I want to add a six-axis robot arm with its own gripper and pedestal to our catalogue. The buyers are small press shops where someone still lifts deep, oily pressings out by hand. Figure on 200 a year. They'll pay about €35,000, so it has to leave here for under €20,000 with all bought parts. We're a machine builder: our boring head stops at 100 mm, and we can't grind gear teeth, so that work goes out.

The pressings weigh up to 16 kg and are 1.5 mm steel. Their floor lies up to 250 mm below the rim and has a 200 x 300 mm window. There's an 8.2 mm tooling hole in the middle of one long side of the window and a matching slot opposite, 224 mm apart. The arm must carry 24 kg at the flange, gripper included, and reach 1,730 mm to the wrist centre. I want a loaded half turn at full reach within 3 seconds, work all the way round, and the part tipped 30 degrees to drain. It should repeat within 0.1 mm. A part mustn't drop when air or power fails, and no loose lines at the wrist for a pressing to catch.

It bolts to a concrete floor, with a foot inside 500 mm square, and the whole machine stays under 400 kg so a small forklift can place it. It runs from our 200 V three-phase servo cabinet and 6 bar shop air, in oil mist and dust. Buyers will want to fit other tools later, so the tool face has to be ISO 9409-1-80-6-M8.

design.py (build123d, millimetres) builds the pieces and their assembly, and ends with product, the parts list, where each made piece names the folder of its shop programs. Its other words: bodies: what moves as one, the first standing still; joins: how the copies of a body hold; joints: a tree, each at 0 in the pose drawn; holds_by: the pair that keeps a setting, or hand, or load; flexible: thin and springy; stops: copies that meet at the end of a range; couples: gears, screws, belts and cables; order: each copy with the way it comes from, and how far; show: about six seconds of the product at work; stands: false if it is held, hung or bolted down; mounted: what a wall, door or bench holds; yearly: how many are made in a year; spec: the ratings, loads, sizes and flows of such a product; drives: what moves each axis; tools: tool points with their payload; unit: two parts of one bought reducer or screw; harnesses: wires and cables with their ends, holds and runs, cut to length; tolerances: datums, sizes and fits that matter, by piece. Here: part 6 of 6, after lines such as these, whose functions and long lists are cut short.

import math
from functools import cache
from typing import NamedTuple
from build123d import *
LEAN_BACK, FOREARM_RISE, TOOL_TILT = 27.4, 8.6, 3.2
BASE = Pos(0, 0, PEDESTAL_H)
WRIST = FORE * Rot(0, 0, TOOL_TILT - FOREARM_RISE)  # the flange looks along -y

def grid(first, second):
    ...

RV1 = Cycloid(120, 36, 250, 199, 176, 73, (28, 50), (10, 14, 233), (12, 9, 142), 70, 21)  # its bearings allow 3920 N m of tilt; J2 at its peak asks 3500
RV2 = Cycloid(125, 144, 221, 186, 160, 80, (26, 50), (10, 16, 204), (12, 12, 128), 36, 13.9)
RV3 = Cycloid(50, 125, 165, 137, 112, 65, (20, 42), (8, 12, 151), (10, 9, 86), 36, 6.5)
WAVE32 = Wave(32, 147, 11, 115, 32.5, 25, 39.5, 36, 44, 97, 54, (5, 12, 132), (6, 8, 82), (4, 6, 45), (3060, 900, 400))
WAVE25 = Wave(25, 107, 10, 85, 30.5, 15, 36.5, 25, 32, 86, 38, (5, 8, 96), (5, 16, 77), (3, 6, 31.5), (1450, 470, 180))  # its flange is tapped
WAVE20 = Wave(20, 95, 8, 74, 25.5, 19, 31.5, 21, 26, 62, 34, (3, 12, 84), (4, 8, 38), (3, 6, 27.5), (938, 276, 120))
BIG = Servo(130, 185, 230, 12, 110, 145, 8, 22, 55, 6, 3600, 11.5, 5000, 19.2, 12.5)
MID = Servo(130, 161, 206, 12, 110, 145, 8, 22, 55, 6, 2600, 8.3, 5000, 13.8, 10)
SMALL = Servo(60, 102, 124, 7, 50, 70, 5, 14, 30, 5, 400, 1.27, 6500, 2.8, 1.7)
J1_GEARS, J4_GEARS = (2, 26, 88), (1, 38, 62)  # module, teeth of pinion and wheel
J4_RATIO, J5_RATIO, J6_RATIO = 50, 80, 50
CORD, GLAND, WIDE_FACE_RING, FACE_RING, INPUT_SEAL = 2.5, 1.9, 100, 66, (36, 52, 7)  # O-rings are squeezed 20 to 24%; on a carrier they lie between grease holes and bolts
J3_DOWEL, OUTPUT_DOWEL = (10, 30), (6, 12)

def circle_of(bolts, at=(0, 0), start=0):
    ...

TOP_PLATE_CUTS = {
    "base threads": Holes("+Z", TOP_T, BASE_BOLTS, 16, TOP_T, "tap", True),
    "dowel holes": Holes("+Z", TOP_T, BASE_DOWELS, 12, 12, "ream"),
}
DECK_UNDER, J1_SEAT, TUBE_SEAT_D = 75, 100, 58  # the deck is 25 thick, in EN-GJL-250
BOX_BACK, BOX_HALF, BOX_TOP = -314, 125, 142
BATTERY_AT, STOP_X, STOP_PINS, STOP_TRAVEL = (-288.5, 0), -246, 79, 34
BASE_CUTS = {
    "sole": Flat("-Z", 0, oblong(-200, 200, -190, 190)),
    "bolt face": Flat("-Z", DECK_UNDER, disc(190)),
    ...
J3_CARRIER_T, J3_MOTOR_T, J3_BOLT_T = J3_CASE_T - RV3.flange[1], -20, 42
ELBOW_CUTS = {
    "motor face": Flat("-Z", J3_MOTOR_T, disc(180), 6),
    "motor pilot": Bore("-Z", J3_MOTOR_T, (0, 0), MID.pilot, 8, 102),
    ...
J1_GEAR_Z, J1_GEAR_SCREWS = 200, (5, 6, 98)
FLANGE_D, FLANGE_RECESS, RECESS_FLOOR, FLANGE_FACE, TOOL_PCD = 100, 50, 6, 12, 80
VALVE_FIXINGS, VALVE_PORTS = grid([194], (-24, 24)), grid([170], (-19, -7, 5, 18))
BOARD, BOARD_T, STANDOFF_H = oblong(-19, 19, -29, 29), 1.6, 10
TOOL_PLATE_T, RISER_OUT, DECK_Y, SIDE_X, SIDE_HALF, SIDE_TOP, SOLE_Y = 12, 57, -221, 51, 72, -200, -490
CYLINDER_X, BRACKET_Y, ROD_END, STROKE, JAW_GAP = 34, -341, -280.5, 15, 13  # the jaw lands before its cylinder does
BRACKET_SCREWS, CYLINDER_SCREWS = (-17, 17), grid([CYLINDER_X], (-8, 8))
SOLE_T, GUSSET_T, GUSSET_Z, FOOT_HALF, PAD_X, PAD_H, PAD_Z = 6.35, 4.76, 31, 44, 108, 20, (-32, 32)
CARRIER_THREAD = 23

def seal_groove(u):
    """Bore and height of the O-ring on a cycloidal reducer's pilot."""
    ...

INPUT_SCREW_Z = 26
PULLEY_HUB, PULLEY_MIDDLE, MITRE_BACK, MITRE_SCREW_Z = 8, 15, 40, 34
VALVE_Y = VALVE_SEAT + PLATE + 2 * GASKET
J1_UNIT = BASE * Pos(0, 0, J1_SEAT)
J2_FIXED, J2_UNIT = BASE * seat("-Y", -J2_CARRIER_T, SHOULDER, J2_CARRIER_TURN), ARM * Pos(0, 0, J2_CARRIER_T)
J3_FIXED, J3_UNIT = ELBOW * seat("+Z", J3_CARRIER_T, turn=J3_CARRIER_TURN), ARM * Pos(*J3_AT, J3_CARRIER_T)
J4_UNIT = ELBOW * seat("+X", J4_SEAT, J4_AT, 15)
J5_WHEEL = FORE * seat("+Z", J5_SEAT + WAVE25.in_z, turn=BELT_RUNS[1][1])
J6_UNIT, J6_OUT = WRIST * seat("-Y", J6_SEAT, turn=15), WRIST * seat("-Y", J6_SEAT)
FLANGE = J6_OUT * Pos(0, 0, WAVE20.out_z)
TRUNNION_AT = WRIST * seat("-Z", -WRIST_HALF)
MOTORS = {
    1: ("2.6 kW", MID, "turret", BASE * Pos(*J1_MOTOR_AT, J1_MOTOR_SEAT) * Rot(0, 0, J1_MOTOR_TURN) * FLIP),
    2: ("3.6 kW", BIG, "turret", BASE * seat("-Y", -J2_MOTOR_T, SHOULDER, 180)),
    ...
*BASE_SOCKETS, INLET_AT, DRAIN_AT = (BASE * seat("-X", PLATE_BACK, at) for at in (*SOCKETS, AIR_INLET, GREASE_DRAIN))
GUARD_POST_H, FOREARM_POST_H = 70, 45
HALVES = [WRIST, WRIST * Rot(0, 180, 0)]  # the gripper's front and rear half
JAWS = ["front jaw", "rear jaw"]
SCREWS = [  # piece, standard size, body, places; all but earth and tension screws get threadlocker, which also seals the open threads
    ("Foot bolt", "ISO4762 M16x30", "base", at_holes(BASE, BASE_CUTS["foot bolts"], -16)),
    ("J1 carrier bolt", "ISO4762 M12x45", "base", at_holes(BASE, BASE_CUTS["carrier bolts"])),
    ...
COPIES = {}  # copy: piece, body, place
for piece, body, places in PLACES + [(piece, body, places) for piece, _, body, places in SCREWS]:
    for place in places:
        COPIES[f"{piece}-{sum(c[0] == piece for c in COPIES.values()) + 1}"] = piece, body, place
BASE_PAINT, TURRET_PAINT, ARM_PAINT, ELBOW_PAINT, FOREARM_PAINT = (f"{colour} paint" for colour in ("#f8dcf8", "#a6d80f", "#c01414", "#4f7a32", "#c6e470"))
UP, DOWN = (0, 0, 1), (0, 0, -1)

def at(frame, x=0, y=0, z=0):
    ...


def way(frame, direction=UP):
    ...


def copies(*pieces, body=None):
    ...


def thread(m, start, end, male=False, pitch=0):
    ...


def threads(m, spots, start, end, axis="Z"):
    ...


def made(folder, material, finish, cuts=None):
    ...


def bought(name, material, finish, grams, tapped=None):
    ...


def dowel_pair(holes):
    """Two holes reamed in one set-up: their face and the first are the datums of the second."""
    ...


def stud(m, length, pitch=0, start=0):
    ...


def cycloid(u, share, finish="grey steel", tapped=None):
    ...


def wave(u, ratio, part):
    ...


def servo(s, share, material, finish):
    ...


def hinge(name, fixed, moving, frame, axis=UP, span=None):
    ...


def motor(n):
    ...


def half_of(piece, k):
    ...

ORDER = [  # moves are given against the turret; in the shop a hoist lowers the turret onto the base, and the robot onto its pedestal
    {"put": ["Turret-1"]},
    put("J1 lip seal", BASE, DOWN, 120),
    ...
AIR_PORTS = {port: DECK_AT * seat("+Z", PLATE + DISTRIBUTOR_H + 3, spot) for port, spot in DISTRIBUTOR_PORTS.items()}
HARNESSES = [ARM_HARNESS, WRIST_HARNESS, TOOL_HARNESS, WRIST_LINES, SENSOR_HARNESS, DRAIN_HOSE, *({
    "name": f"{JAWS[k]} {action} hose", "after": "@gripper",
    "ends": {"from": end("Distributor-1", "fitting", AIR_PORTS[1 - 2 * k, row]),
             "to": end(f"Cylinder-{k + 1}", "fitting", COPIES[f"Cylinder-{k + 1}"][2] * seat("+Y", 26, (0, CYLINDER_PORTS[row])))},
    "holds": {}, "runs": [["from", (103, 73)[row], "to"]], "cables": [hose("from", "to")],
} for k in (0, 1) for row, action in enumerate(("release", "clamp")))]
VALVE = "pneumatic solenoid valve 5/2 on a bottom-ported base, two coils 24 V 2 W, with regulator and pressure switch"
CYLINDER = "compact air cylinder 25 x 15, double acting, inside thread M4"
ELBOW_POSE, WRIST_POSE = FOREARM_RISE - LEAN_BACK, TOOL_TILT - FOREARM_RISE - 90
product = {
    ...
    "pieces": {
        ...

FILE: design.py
        "Junction gasket": made("junction_gasket", "rubber NBR", "black rubber"),
        "Dome gasket": made("dome_gasket", "rubber NBR", "black rubber"),
        "Rear gasket": made("rear_gasket", "rubber NBR", "black rubber"),
        "Valve gasket": made("valve_gasket", "rubber NBR", "black rubber"),
        "Valve plate gasket": made("valve_plate_gasket", "rubber NBR", "black rubber"),
        "Near gasket": made("near_gasket", "rubber NBR", "black rubber"),
        "Far gasket": made("far_gasket", "rubber NBR", "black rubber"),
        "J1 input sleeve": cycloid(RV1, 0.06, "bright steel", threads(5, circle_of(J1_GEAR_SCREWS), J1_GEAR_Z - J1_SEAT, J1_GEAR_Z - J1_SEAT - 12)),
        "J2 input gear": cycloid(RV2, 0.06, "bright steel", threads(5, [(0, INPUT_SCREW_Z)], 18, 13, "X")),
        "J3 input gear": cycloid(RV3, 0.06, "bright steel", threads(5, [(0, INPUT_SCREW_Z)], 18, 13, "X")),
        "J1 reducer case": cycloid(RV1, 0.36, "blackened steel"),
        "J1 carrier": cycloid(RV1, 0.27, tapped=threads(RV1.carrier_bolts[0], circle_of(RV1.carrier_bolts), 0, CARRIER_THREAD)),
        "J1 main bearing": cycloid(RV1, 0.03, "bright steel"),
        "J1 cycloid disc": cycloid(RV1, 0.14, "bright steel"),
        "J1 O-ring": {"bought": f"ORING {seal_groove(RV1)[0]}x{CORD}"},
        "J2 reducer case": cycloid(RV2, 0.36, "blackened steel"),
        "J2 carrier": cycloid(RV2, 0.27, tapped=threads(RV2.carrier_bolts[0], circle_of(RV2.carrier_bolts), 0, CARRIER_THREAD)),
        "J2 main bearing": cycloid(RV2, 0.03, "bright steel"),
        "J2 cycloid disc": cycloid(RV2, 0.14, "bright steel"),
        "J2 O-ring": {"bought": f"ORING {seal_groove(RV2)[0]}x{CORD}"},
        "J3 reducer case": cycloid(RV3, 0.36, "blackened steel"),
        "J3 carrier": cycloid(RV3, 0.27, tapped=threads(RV3.carrier_bolts[0], circle_of(RV3.carrier_bolts), 0, CARRIER_THREAD)),
        "J3 main bearing": cycloid(RV3, 0.03, "bright steel"),
        "J3 cycloid disc": cycloid(RV3, 0.14, "bright steel"),
        "J3 O-ring": {"bought": f"ORING {seal_groove(RV3)[0]}x{CORD}"},
        "J4 reducer": wave(WAVE32, J4_RATIO, 0),
        "J4 output": wave(WAVE32, J4_RATIO, 1),
        "J4 input shaft": wave(WAVE32, J4_RATIO, 2),
        "J5 reducer": wave(WAVE25, J5_RATIO, 0),
        "J5 output": wave(WAVE25, J5_RATIO, 1),
        "J5 input shaft": wave(WAVE25, J5_RATIO, 2),
        "J6 reducer": wave(WAVE20, J6_RATIO, 0),
        "J6 output": wave(WAVE20, J6_RATIO, 1),
        "J6 input shaft": wave(WAVE20, J6_RATIO, 2),
        "J1 motor": servo(MID, 0.25, "aluminium", TURRET_PAINT),
        "J2 motor": servo(BIG, 0.25, "aluminium", TURRET_PAINT),
        "J3 motor": servo(MID, 0.25, "aluminium", ELBOW_PAINT),
        "J4 motor": servo(SMALL, 0.25, "aluminium", "black paint"),
        "J5 motor": servo(SMALL, 0.25, "aluminium", "black paint"),
        "J6 motor": servo(SMALL, 0.25, "aluminium", "black paint"),
        "Stator 3.6 kW": servo(BIG, 0.38, "electrical steel", "copper"),
        "Rotor 3.6 kW": servo(BIG, 0.2, "steel", "bright steel"),
        "Brake 3.6 kW": servo(BIG, 0.13, "steel", "blackened steel"),
        "Encoder 3.6 kW": servo(BIG, 0.02, "PBT", "black plastic"),
        "Motor bearing 3.6 kW": servo(BIG, 0.01, "bearing steel", "bright steel"),
        "Stator 2.6 kW": servo(MID, 0.38, "electrical steel", "copper"),
        "Rotor 2.6 kW": servo(MID, 0.2, "steel", "bright steel"),
        "Brake 2.6 kW": servo(MID, 0.13, "steel", "blackened steel"),
        "Encoder 2.6 kW": servo(MID, 0.02, "PBT", "black plastic"),
        "Motor bearing 2.6 kW": servo(MID, 0.01, "bearing steel", "bright steel"),
        "Stator 400 W": servo(SMALL, 0.38, "electrical steel", "copper"),
        "Rotor 400 W": servo(SMALL, 0.2, "steel", "bright steel"),
        "Brake 400 W": servo(SMALL, 0.13, "steel", "blackened steel"),
        "Encoder 400 W": servo(SMALL, 0.02, "PBT", "black plastic"),
        "Motor bearing 400 W": servo(SMALL, 0.01, "bearing steel", "bright steel"),
        "Input seal": bought("shaft seal 36 x 52 x 7, FKM", "rubber FKM", "black rubber", 13),
        "Base O-ring": {"bought": f"ORING {WIDE_FACE_RING}x{CORD}"},
        "Carrier O-ring": {"bought": f"ORING {FACE_RING}x{CORD}"},
        "Motor O-ring": {"bought": f"ORING {MID.pilot}x{CORD}"},
        "Blanking plug": bought("screw plug DIN908 M10x1, steel, hexagon socket 5", "steel", TURRET_PAINT, 6, stud(10, 8, 1)),
        "J1 lip seal": bought("shaft seal 55 x 72 x 8, NBR", "rubber NBR", "black rubber", 24),
        "Gear bearing outer": bought("ball bearing 6816, 80 x 100 x 10", "bearing steel", "bright steel", 80),
        "Gear bearing inner": bought("ball bearing 6816, 80 x 100 x 10", "bearing steel", "bright steel", 70),
        "Wrist bearing outer": bought("ball bearing 6815-2RS, 75 x 95 x 10", "bearing steel", "bright steel", 78),
        "Wrist bearing inner": bought("ball bearing 6815-2RS, 75 x 95 x 10", "bearing steel", "bright steel", 66),
        "Shaft bearing outer": bought("ball bearing 6002-2RS, 15 x 32 x 9", "bearing steel", "bright steel", 19),
        "Shaft bearing inner": bought("ball bearing 6002-2RS, 15 x 32 x 9", "bearing steel", "bright steel", 12),
        "Circlip": bought("internal circlip DIN472 32", "spring steel", "blackened steel", 2.2) | {"flexible": True},
        "Shaft key": bought("parallel key DIN6885 A 5 x 5 x 16", "steel C45", "bright steel", 3),
        "Mitre pinion": bought("spiral mitre gear, module 1.5, 36 teeth, hardened and ground, bore 14 with keyway", "alloy steel", "blackened steel", 130, threads(4, [(0, MITRE_SCREW_Z)], 14, 9, "X")),
        "Mitre wheel": bought("spiral mitre ring gear, module 1.5, 36 teeth, hardened and ground, bore 21", "alloy steel", "blackened steel", 110),
        "Shaft pulley": bought("timing pulley HTD 5M, 32 teeth, 9 mm belt, no flanges, bore 14, keyway", "aluminium", "aluminium", 72, threads(4, [(0, PULLEY_HUB / 2)], 14, 9, "X")),
        "Pulley": bought("timing pulley HTD 5M, 32 teeth, 9 mm belt, bore 14, keyway", "aluminium", "aluminium", 78, threads(4, [(0, PULLEY_HUB / 2)], 14, 9, "X")),
        "J5 belt": bought("timing belt round-tooth 5 mm, 9 wide, endless, 600 long, 120 teeth", "rubber", "black rubber", 18) | {"flexible": True},
        "J6 belt": bought("timing belt round-tooth 5 mm, 9 wide, endless, 900 long, 180 teeth", "rubber", "black rubber", 28) | {"flexible": True},
        "Power socket": bought("heavy-duty bulkhead socket 10 B, modular crimp contacts 4 x 40 A, 4 x 70 A, 690 V, two earth terminals", "aluminium", BASE_PAINT, 210),
        "Signal socket": bought("heavy-duty bulkhead socket 10 B, 42 crimp contacts, 250 V 10 A", "aluminium", BASE_PAINT, 160),
        "Air inlet": bought("push-in bulkhead fitting M16x1 for 6 mm hose", "brass", "nickel", 30, stud(16, 12, 1)),
        "Valve block": bought(VALVE, "aluminium", "#ffc0ff plastic", 420, threads(4, VALVE_FIXINGS, VALVE_Y, VALVE_Y + 9, "Y")),
        "Valve regulator": bought(VALVE, "aluminium", "#66c07a plastic", 90),
        "Valve latch": bought(VALVE, "PA6", "#c01440 plastic", 4),
        "Cylinder": bought(CYLINDER, "aluminium", "#c8c880 paint", 75, threads(4, [(0, p[1]) for p in CYLINDER_SCREWS], 0, 9)),
        "Cylinder rod": bought(CYLINDER, "stainless steel", "bright steel", 18, threads(4, [(0, 0)], ROD_END - BRACKET_Y, ROD_END - BRACKET_Y - 9)),
        "Distributor": bought("twin air distributor with two pilot-operated check valves, 2 x 3 push-in ports for 3 mm hose", "PBT", "#20e020 plastic", 45),
        "Hose union": bought("twin push-in union for 3 mm hose, with a fixing hole for M5", "PBT", "black plastic", 9),
        "Pilot pin": bought("sheet locating pin 8 mm, hardened, taper nose, hexagon shoulder 12 x 17, stud M6", "alloy steel", "blackened steel", 21, stud(6, 6)),
        "Foot pad": bought("rubber buffer 20 x 20, stud M6", "rubber NBR", "#ff9cc0 rubber", 10, stud(6, 6)),
        "Jaw pad": bought("ribbed rubber pad 14 x 4, stud M6", "rubber NBR", "black rubber", 2.5, stud(6, 6)),
        "Large buffer": bought("domed rubber buffer 35 x 28, stud M6", "rubber NBR", "black rubber", 32, stud(6, 6)),
        "Small buffer": bought("rubber buffer 25 x 14, stud M6", "rubber NBR", "black rubber", 12, stud(6, 6)),
        "Part sensor": bought("diffuse optical sensor M18x1, range 200, 24 V PNP, with 4-pole M8 socket", "brass", "black plastic", 45, stud(18, 39, 1, 7)),
        "Sensor nut": bought("panel nut M18x1", "brass", "#20e020 paint", 7, [thread(18, (0, 0, 0), (0, 0, 4), pitch=1)]),
        "Stop screw": bought("shoulder screw 12 x 30, M10, ISO 7379, 12.9", "alloy steel", "blackened steel", 51, stud(10, 16)),
        "Lifting eye": bought("eye bolt DIN580 M10, 230 kg, steel C15E, zinc-plated", "steel", TURRET_PAINT, 110, stud(10, 17)),
        "Grease plug": bought("screw plug DIN908 M10x1, steel, thread coated with sealant, hexagon socket 5", "steel", "zinc steel", 6, stud(10, 8, 1)),
        "Board standoff": bought("hexagon standoff M3 x 10, male and female", "brass", "nickel", 2, stud(3, 6) + threads(3, [(0, 0)], STANDOFF_H, 3)),
        "Cheek post": bought("hexagon standoff M5 x 45, male and female", "steel", "zinc steel", 19, stud(5, 8) + threads(5, [(0, 0)], FOREARM_POST_H, FOREARM_POST_H - 12)),
        "Tie post": bought("hexagon standoff M5 x 70, female", "steel", "zinc steel", 27, threads(5, [(0, 0)], 0, 12) + threads(5, [(0, 0)], GUARD_POST_H, GUARD_POST_H - 12)),
        "P-clip 7": bought("P-clip 7 mm, rubber-lined steel, M5", "steel", "zinc steel", 6),
        "P-clip 21": bought("P-clip 21 mm, rubber-lined steel, M5", "steel", "zinc steel", 14),
        "Barrel post": bought("hexagon standoff M5 x 70, male and female", "steel", "zinc steel", 29, stud(5, 8)),
        "Upper power socket": bought("heavy-duty bulkhead socket 10 B, modular crimp contacts 4 x 40 A, 24 x 10 A, 250 V, two earth terminals", "aluminium", BASE_PAINT, 200),
        "Shoulder O-ring": {"bought": f"ORING {WIDE_FACE_RING}x{CORD}"},
        "Root seal": bought("shaft seal 32 x 62 x 8, NBR", "rubber NBR", "black rubber", 28),
        "Wrist seal": bought("shaft seal 18 x 30 x 7, NBR", "rubber NBR", "black rubber", 6),
        "Shaft seal": bought("shaft seal 15 x 26 x 7, FKM", "rubber FKM", "black rubber", 5),
        "Wrist plug": bought("blanking plug for a 40 mm hole", "rubber NBR", "black rubber", 16),
        "Wrist grommet": bought("split angled cable grommet for an 18 mm hole, bore 7", "rubber NBR", "black rubber", 5),
        "Access plug": bought("rubber stopper for a 12 mm hole", "rubber NBR", "#c6e470 rubber", 1.4),
        "Zero plug": bought("rubber stopper for a 4 mm hole", "rubber NBR", "black rubber", 0.2),
        "Pipe plug": bought("pipe plug DIN906 M10x1, steel, thread coated with sealant, hexagon socket 5", "steel", "zinc steel", 3.5, stud(10, 8, 1)),
        "Drain elbow": bought("push-in swivel elbow M10x1 for 8 mm hose", "brass", "nickel", 22, stud(10, 7, 1)),
        "Grease drain": bought("push-in bulkhead fitting M16x1 for 8 mm hose, port M10x1", "brass", "nickel", 36, [*stud(16, 12, 1), thread(10, (0, 0, 10), (0, 0, 0), pitch=1)]),
        "J3 dowel": bought("diamond locating pin 10 x 30, hardened and ground, shank m6, head relieved to two lands of 2", "alloy steel", "bright steel", 16),
        "Output dowel": {"bought": "ISO2338 6x12"},
        "P-clip 5": bought("P-clip 5 mm, rubber-lined steel, M5", "steel", "zinc steel", 5),
        "P-clip 17": bought("P-clip 17 mm, rubber-lined steel, M5", "steel", "zinc steel", 11),
        "P-clip 36": bought("P-clip 36 mm, rubber-lined steel, M5", "steel", "zinc steel", 21),
        "Junction grommet": bought("rubber grommet, hole 18, bore 8.5", "rubber NBR", "black rubber", 2),
        "Port plug": bought("blanking plug for a 20 mm hole", "rubber NBR", "#4f7a32 rubber", 3),
        "Port bush": bought("split cable grommet for a 32 mm hole, bore 13.5", "rubber NBR", "#4f7a32 rubber", 10),
        "Earth lock washer": bought("serrated lock washer DIN6798 A 5.3", "spring steel", "zinc steel", 0.3),
        "Base dowel": {"bought": "ISO2338 12x24"},
        "Base diamond pin": bought("diamond locating pin 12 x 24, hardened and ground, shank m6, head f6 and relieved to two lands of 2", "alloy steel", "bright steel", 18),
        "Tool dowel": {"bought": "ISO2338 8x16"},
        "Tension nut": {"bought": "ISO4032 M4"},
        "Tie clip nut": {"bought": "ISO7040 M5"},
        "Guard nut": {"bought": "ISO7040 M5"},
        **{piece: {"bought": size} for piece, size, *_ in SCREWS},
        "Arm cover screw": {"bought": "ISO10642 M4x12", "finish": ARM_PAINT},
    },
    "bodies": {body: [copy for copy, c in COPIES.items() if c[1] == body] for body in dict.fromkeys(c[1] for c in COPIES.values())},
    "joins": [
        ["Column-1", "Floor plate-1", "weld"], ["Top plate-1", "Column-1", "weld"],  # MIG fillets all round
        *([gusset, f"{plate}-{k + 1}", "weld"] for k in (0, 1) for gusset in half_of("Gusset", k) for plate in ("Sole", "Heel")),  # TIG fillets
        *([f"{a}-{k}", f"{b}-{k}", "weld"] for k in (1, 2) for a, b in (("Heel", "Sole"), ("Jaw bar", "Jaw"))),
        ["J3 dowel-1", "Elbow housing-1", "press"], ["Output dowel-1", "Forearm-1", "press"], ["Output dowel-2", "Wrist body-1", "press"],
        *([dowel, "Top plate-1", "press"] for dowel in copies("Base dowel", "Base diamond pin")), ["Tool dowel-1", "Tool flange-1", "press"],
        ["J1 tube-1", "Base-1", "press"], ["J4 tube-1", "Elbow housing-1", "press"], ["J5 liner-1", "Wrist body-1", "press"], ["Wrist grommet-1", "J5 liner-1", "press"], ["J6 liner-1", "Tool flange-1", "press"],
        ["J1 lip seal-1", "Turret-1", "press"], ["Input seal-1", "Turret-1", "press"], ["Input seal-2", "Elbow housing-1", "press"], ["Shaft seal-1", "Trunnion-1", "press"],
        ["Gear bearing inner-1", "J1 gear-1", "press"], ["Wrist bearing inner-1", "Trunnion-1", "press"], *([ring, "Bevel shaft-1", "press"] for ring in copies("Shaft bearing inner")),
        *([seal, "Forearm-1", "press"] for seal in copies("Root seal", "Access plug", "Zero plug")), *([seal, "Wrist body-1", "press"] for seal in copies("Wrist seal", "Wrist plug")),
        *([seal, "Dome-1", "press"] for seal in copies("Spout seal")),
        *([plug, "Elbow housing-1", "press"] for plug in copies("Port plug", "Port bush")),
    ],

    "joints": [  # the ranges are the bare arm's; the controller keeps the gripper off floor, turret and forearm
        hinge("J1", "base", "turret", BASE, span=(-180, 180)),
        hinge("J2", "turret", "lower arm", J2_UNIT, span=(-155 - LEAN_BACK, 105 - LEAN_BACK)),
        hinge("J3", "lower arm", "elbow", J3_UNIT, span=(-86 - ELBOW_POSE, 160 - ELBOW_POSE)),
        hinge("J4", "elbow", "forearm", J4_UNIT, span=(-200, 200)),
        hinge("J5", "forearm", "wrist", WRIST, span=(-150 - WRIST_POSE, 150 - WRIST_POSE)),
        hinge("J6", "wrist", "tool", J6_OUT, span=(-455, 455)),
        *({"name": jaw, "type": "slide", "on": "tool", "moves": jaw, "at": at(half, CYLINDER_X, ROD_END), "axis": way(J6_OUT), "range": [0, JAW_GAP]} for jaw, half in zip(JAWS, HALVES)),
        {"name": "stop slider", "type": "slide", "on": "base", "moves": "stop slider", "at": at(BASE, STOP_X, 0, BOX_TOP), "axis": [0, 1, 0], "range": [-STOP_TRAVEL, STOP_TRAVEL],
         "holds_by": "load"},  # it lies free; the turret's lug pushes it aside, and is stopped at 183 degrees either way
        *(hinge(f"J{n} rotor", body, f"J{n} rotor", place) for n, (_, _, body, place) in MOTORS.items()),
        hinge("J1 input", "turret", "J1 input", J1_UNIT, DOWN),
        hinge("J4 input", "elbow", "J4 input", J4_UNIT),
        hinge("J5 input", "forearm", "J5 input", J5_WHEEL),
        hinge("J6 input", "wrist", "J6 input", J6_OUT),
        hinge("bevel shaft", "wrist", "bevel shaft", TRUNNION_AT),
    ],
    "stops": [
        *({"joint": jaw, "at": JAW_GAP, "between": [f"Jaw pad-{2 * k}", f"Foot pad-{2 * k}"]} for k, jaw in enumerate(JAWS, 1)),
        *({"joint": jaw, "at": 0, "between": [f"Cylinder rod-{k}", f"Cylinder-{k}"]} for k, jaw in enumerate(JAWS, 1)),
        {"joint": "stop slider", "at": STOP_TRAVEL, "between": ["Stop slider-1", "Stop screw-1"]},
        {"joint": "stop slider", "at": -STOP_TRAVEL, "between": ["Stop slider-1", "Stop screw-2"]},
    ],
    "couples": [
        {"follows": "J1 input", "drive": "J1", "ratio": RV1.ratio, "between": ["J1 input sleeve-1", "J1 cycloid disc-1"], "unit": True},
        {"follows": "J1 rotor", "drive": "J1 input", "ratio": -J1_GEARS[2] / J1_GEARS[1], "between": ["J1 pinion-1", "J1 gear-1"]},
        {"follows": "J2 rotor", "drive": "J2", "ratio": -RV2.ratio, "between": ["J2 input gear-1", "J2 cycloid disc-1"], "unit": True},
        {"follows": "J3 rotor", "drive": "J3", "ratio": RV3.ratio, "between": ["J3 input gear-1", "J3 carrier-1"], "unit": True},
        {"follows": "J4 input", "drive": "J4", "ratio": -J4_RATIO, "between": ["J4 input shaft-1", "J4 output-1"], "unit": True},
        {"follows": "J4 rotor", "drive": "J4 input", "ratio": -J4_GEARS[2] / J4_GEARS[1], "between": ["J4 pinion-1", "J4 gear-1"]},
        {"follows": "J5 input", "drive": "J5", "ratio": -J5_RATIO, "between": ["J5 input shaft-1", "J5 output-1"], "unit": True},
        {"follows": "J5 rotor", "drive": "J5 input", "between": ["Pulley-1", "Hollow pulley-1"], "belt": "J5 belt-1"},
        {"follows": "J6 input", "drive": "J6", "ratio": -J6_RATIO, "between": ["J6 input shaft-1", "J6 output-1"], "unit": True},
        {"follows": "bevel shaft", "drive": "J6 input", "ratio": -1, "between": ["Mitre pinion-1", "Mitre wheel-1"]},
        {"follows": "J6 rotor", "drive": "bevel shaft", "between": ["Pulley-2", "Shaft pulley-1"], "belt": "J6 belt-1"},  # this rotor also follows J5, one to one
    ],
    "drives": [  # the lesser of what motor and reducer give
        *({"joint": f"J{n}", "by": motor(n)[:2], "rated": rated, "peak": peak, "speed": speed, "brake": True} | ({"with": "J5"} if n == 6 else {})
          for n, rated, peak, speed in ((1, 800, 2200, 197), (2, 1225, 3060, 190), (3, 500, 1250, 210), (4, 65, 195, 410), (5, 71, 178, 410), (6, 33, 73, 620))),
        *({"joint": jaw, "by": [f"Cylinder-{k}", f"Cylinder rod-{k}"], "rated": 210, "peak": 210, "speed": 50} for k, jaw in enumerate(JAWS, 1)),  # 264 N at 6 bar, less friction
    ],
    # The arm's 24 kg less the gripper's 6. As on any such arm the rating includes a wrist moment, 65 N m held and 178 in a stop, and the controller
    # works tilt and speed out from the tool's data. With 18 kg (10.6 kg m about J5) that is 35 degrees from plumb, or 6 m/s2 sideways, which is
    # 107 degrees a second of J1 at full reach; with 9 kg it is any tilt
    "tools": [{"on": "Sole-1", "at": at(WRIST, y=SOLE_Y + PAD_H), "payload_kg": 18}],
    "tolerances": {"Elbow housing": {  # the J3 carrier's seat and its dowel hole are cut in one set-up
        "datums": [[0, RV3.carrier / 2 - 3, J3_CARRIER_T], [0, RV3.carrier / 2, J3_CARRIER_T + 1]],
        "features": [{"at": spot, "size": "H7", "position": 0.04} for spot in ([0, RV3.carrier / 2, J3_CARRIER_T + 1], at(ELBOW_CUTS["dowel hole"].places(-J3_DOWEL[1] / 4)[0]))]},
        "Top plate": dowel_pair(TOP_PLATE_CUTS["dowel holes"]), "Base": dowel_pair(BASE_CUTS["dowel holes"])},
    "harnesses": HARNESSES,
    "order": ORDER,
    "show": [
        {"move": {"J1": -35, "J2": -55, "J3": 27, "J5": 25, "J6": 90}, "seconds": 1.2},
        {"move": {"J2": -62, "J3": 25, "J5": 34}, "seconds": 0.5},
        {"move": {"J6": 0}, "seconds": 0.5},
        {"move": dict.fromkeys(JAWS, JAW_GAP), "seconds": 0.3},
        {"move": {"J1": 0, "J2": -20, "J3": 22, "J5": -5}, "seconds": 1.5},
        {"move": {"J1": 40, "J2": -40, "J3": 32, "J4": 15, "J5": 25, "J6": 180}, "seconds": 1.8},
        {"move": {"J1": 70, "J2": -62, "J3": 25, "J4": 0, "J5": 34, "J6": 90}, "seconds": 1.8},
        {"move": dict.fromkeys(JAWS, 0), "seconds": 0.3},
        {"move": {"J6": 0}, "seconds": 0.5},
        {"move": {"J2": -40, "J3": 32, "J5": 5}, "seconds": 0.6},
        {"move": {"J1": 30, "J4": 90, "J5": 55, "J6": 180}, "seconds": 0.9},
        {"move": {"J1": 0, "J2": 0, "J3": 0, "J4": 0, "J5": 0, "J6": 0}, "seconds": 1.1},
    ],
    "stands": False,
    "mounted": ["Floor plate-1"],
    "spec": {"grams": 268000 + 64000 + 6000, "volts": 200, "watts": 2000, "mates": [["Tool flange-1", "PCD 80"]],
             "flows": [{"of": "air", "bar": 6, "in": at(INLET_AT, z=15), "out": at(INLET_AT, z=-16), "bore": 3},  # hoses and the bought valve lie between these
                       *({"of": "air", "bar": 6, "in": at(AIR_PORTS[0, row], z=-2), "out": at(AIR_PORTS[side, row], z=-2), "bore": 1.8} for side, row in grid((-1, 1), (0, 1)))],
             "loads": [{"on": "Tool flange-1", "newtons": 240, "way": list(DOWN), "at": at(FLANGE, z=FLANGE_FACE)}]},
}
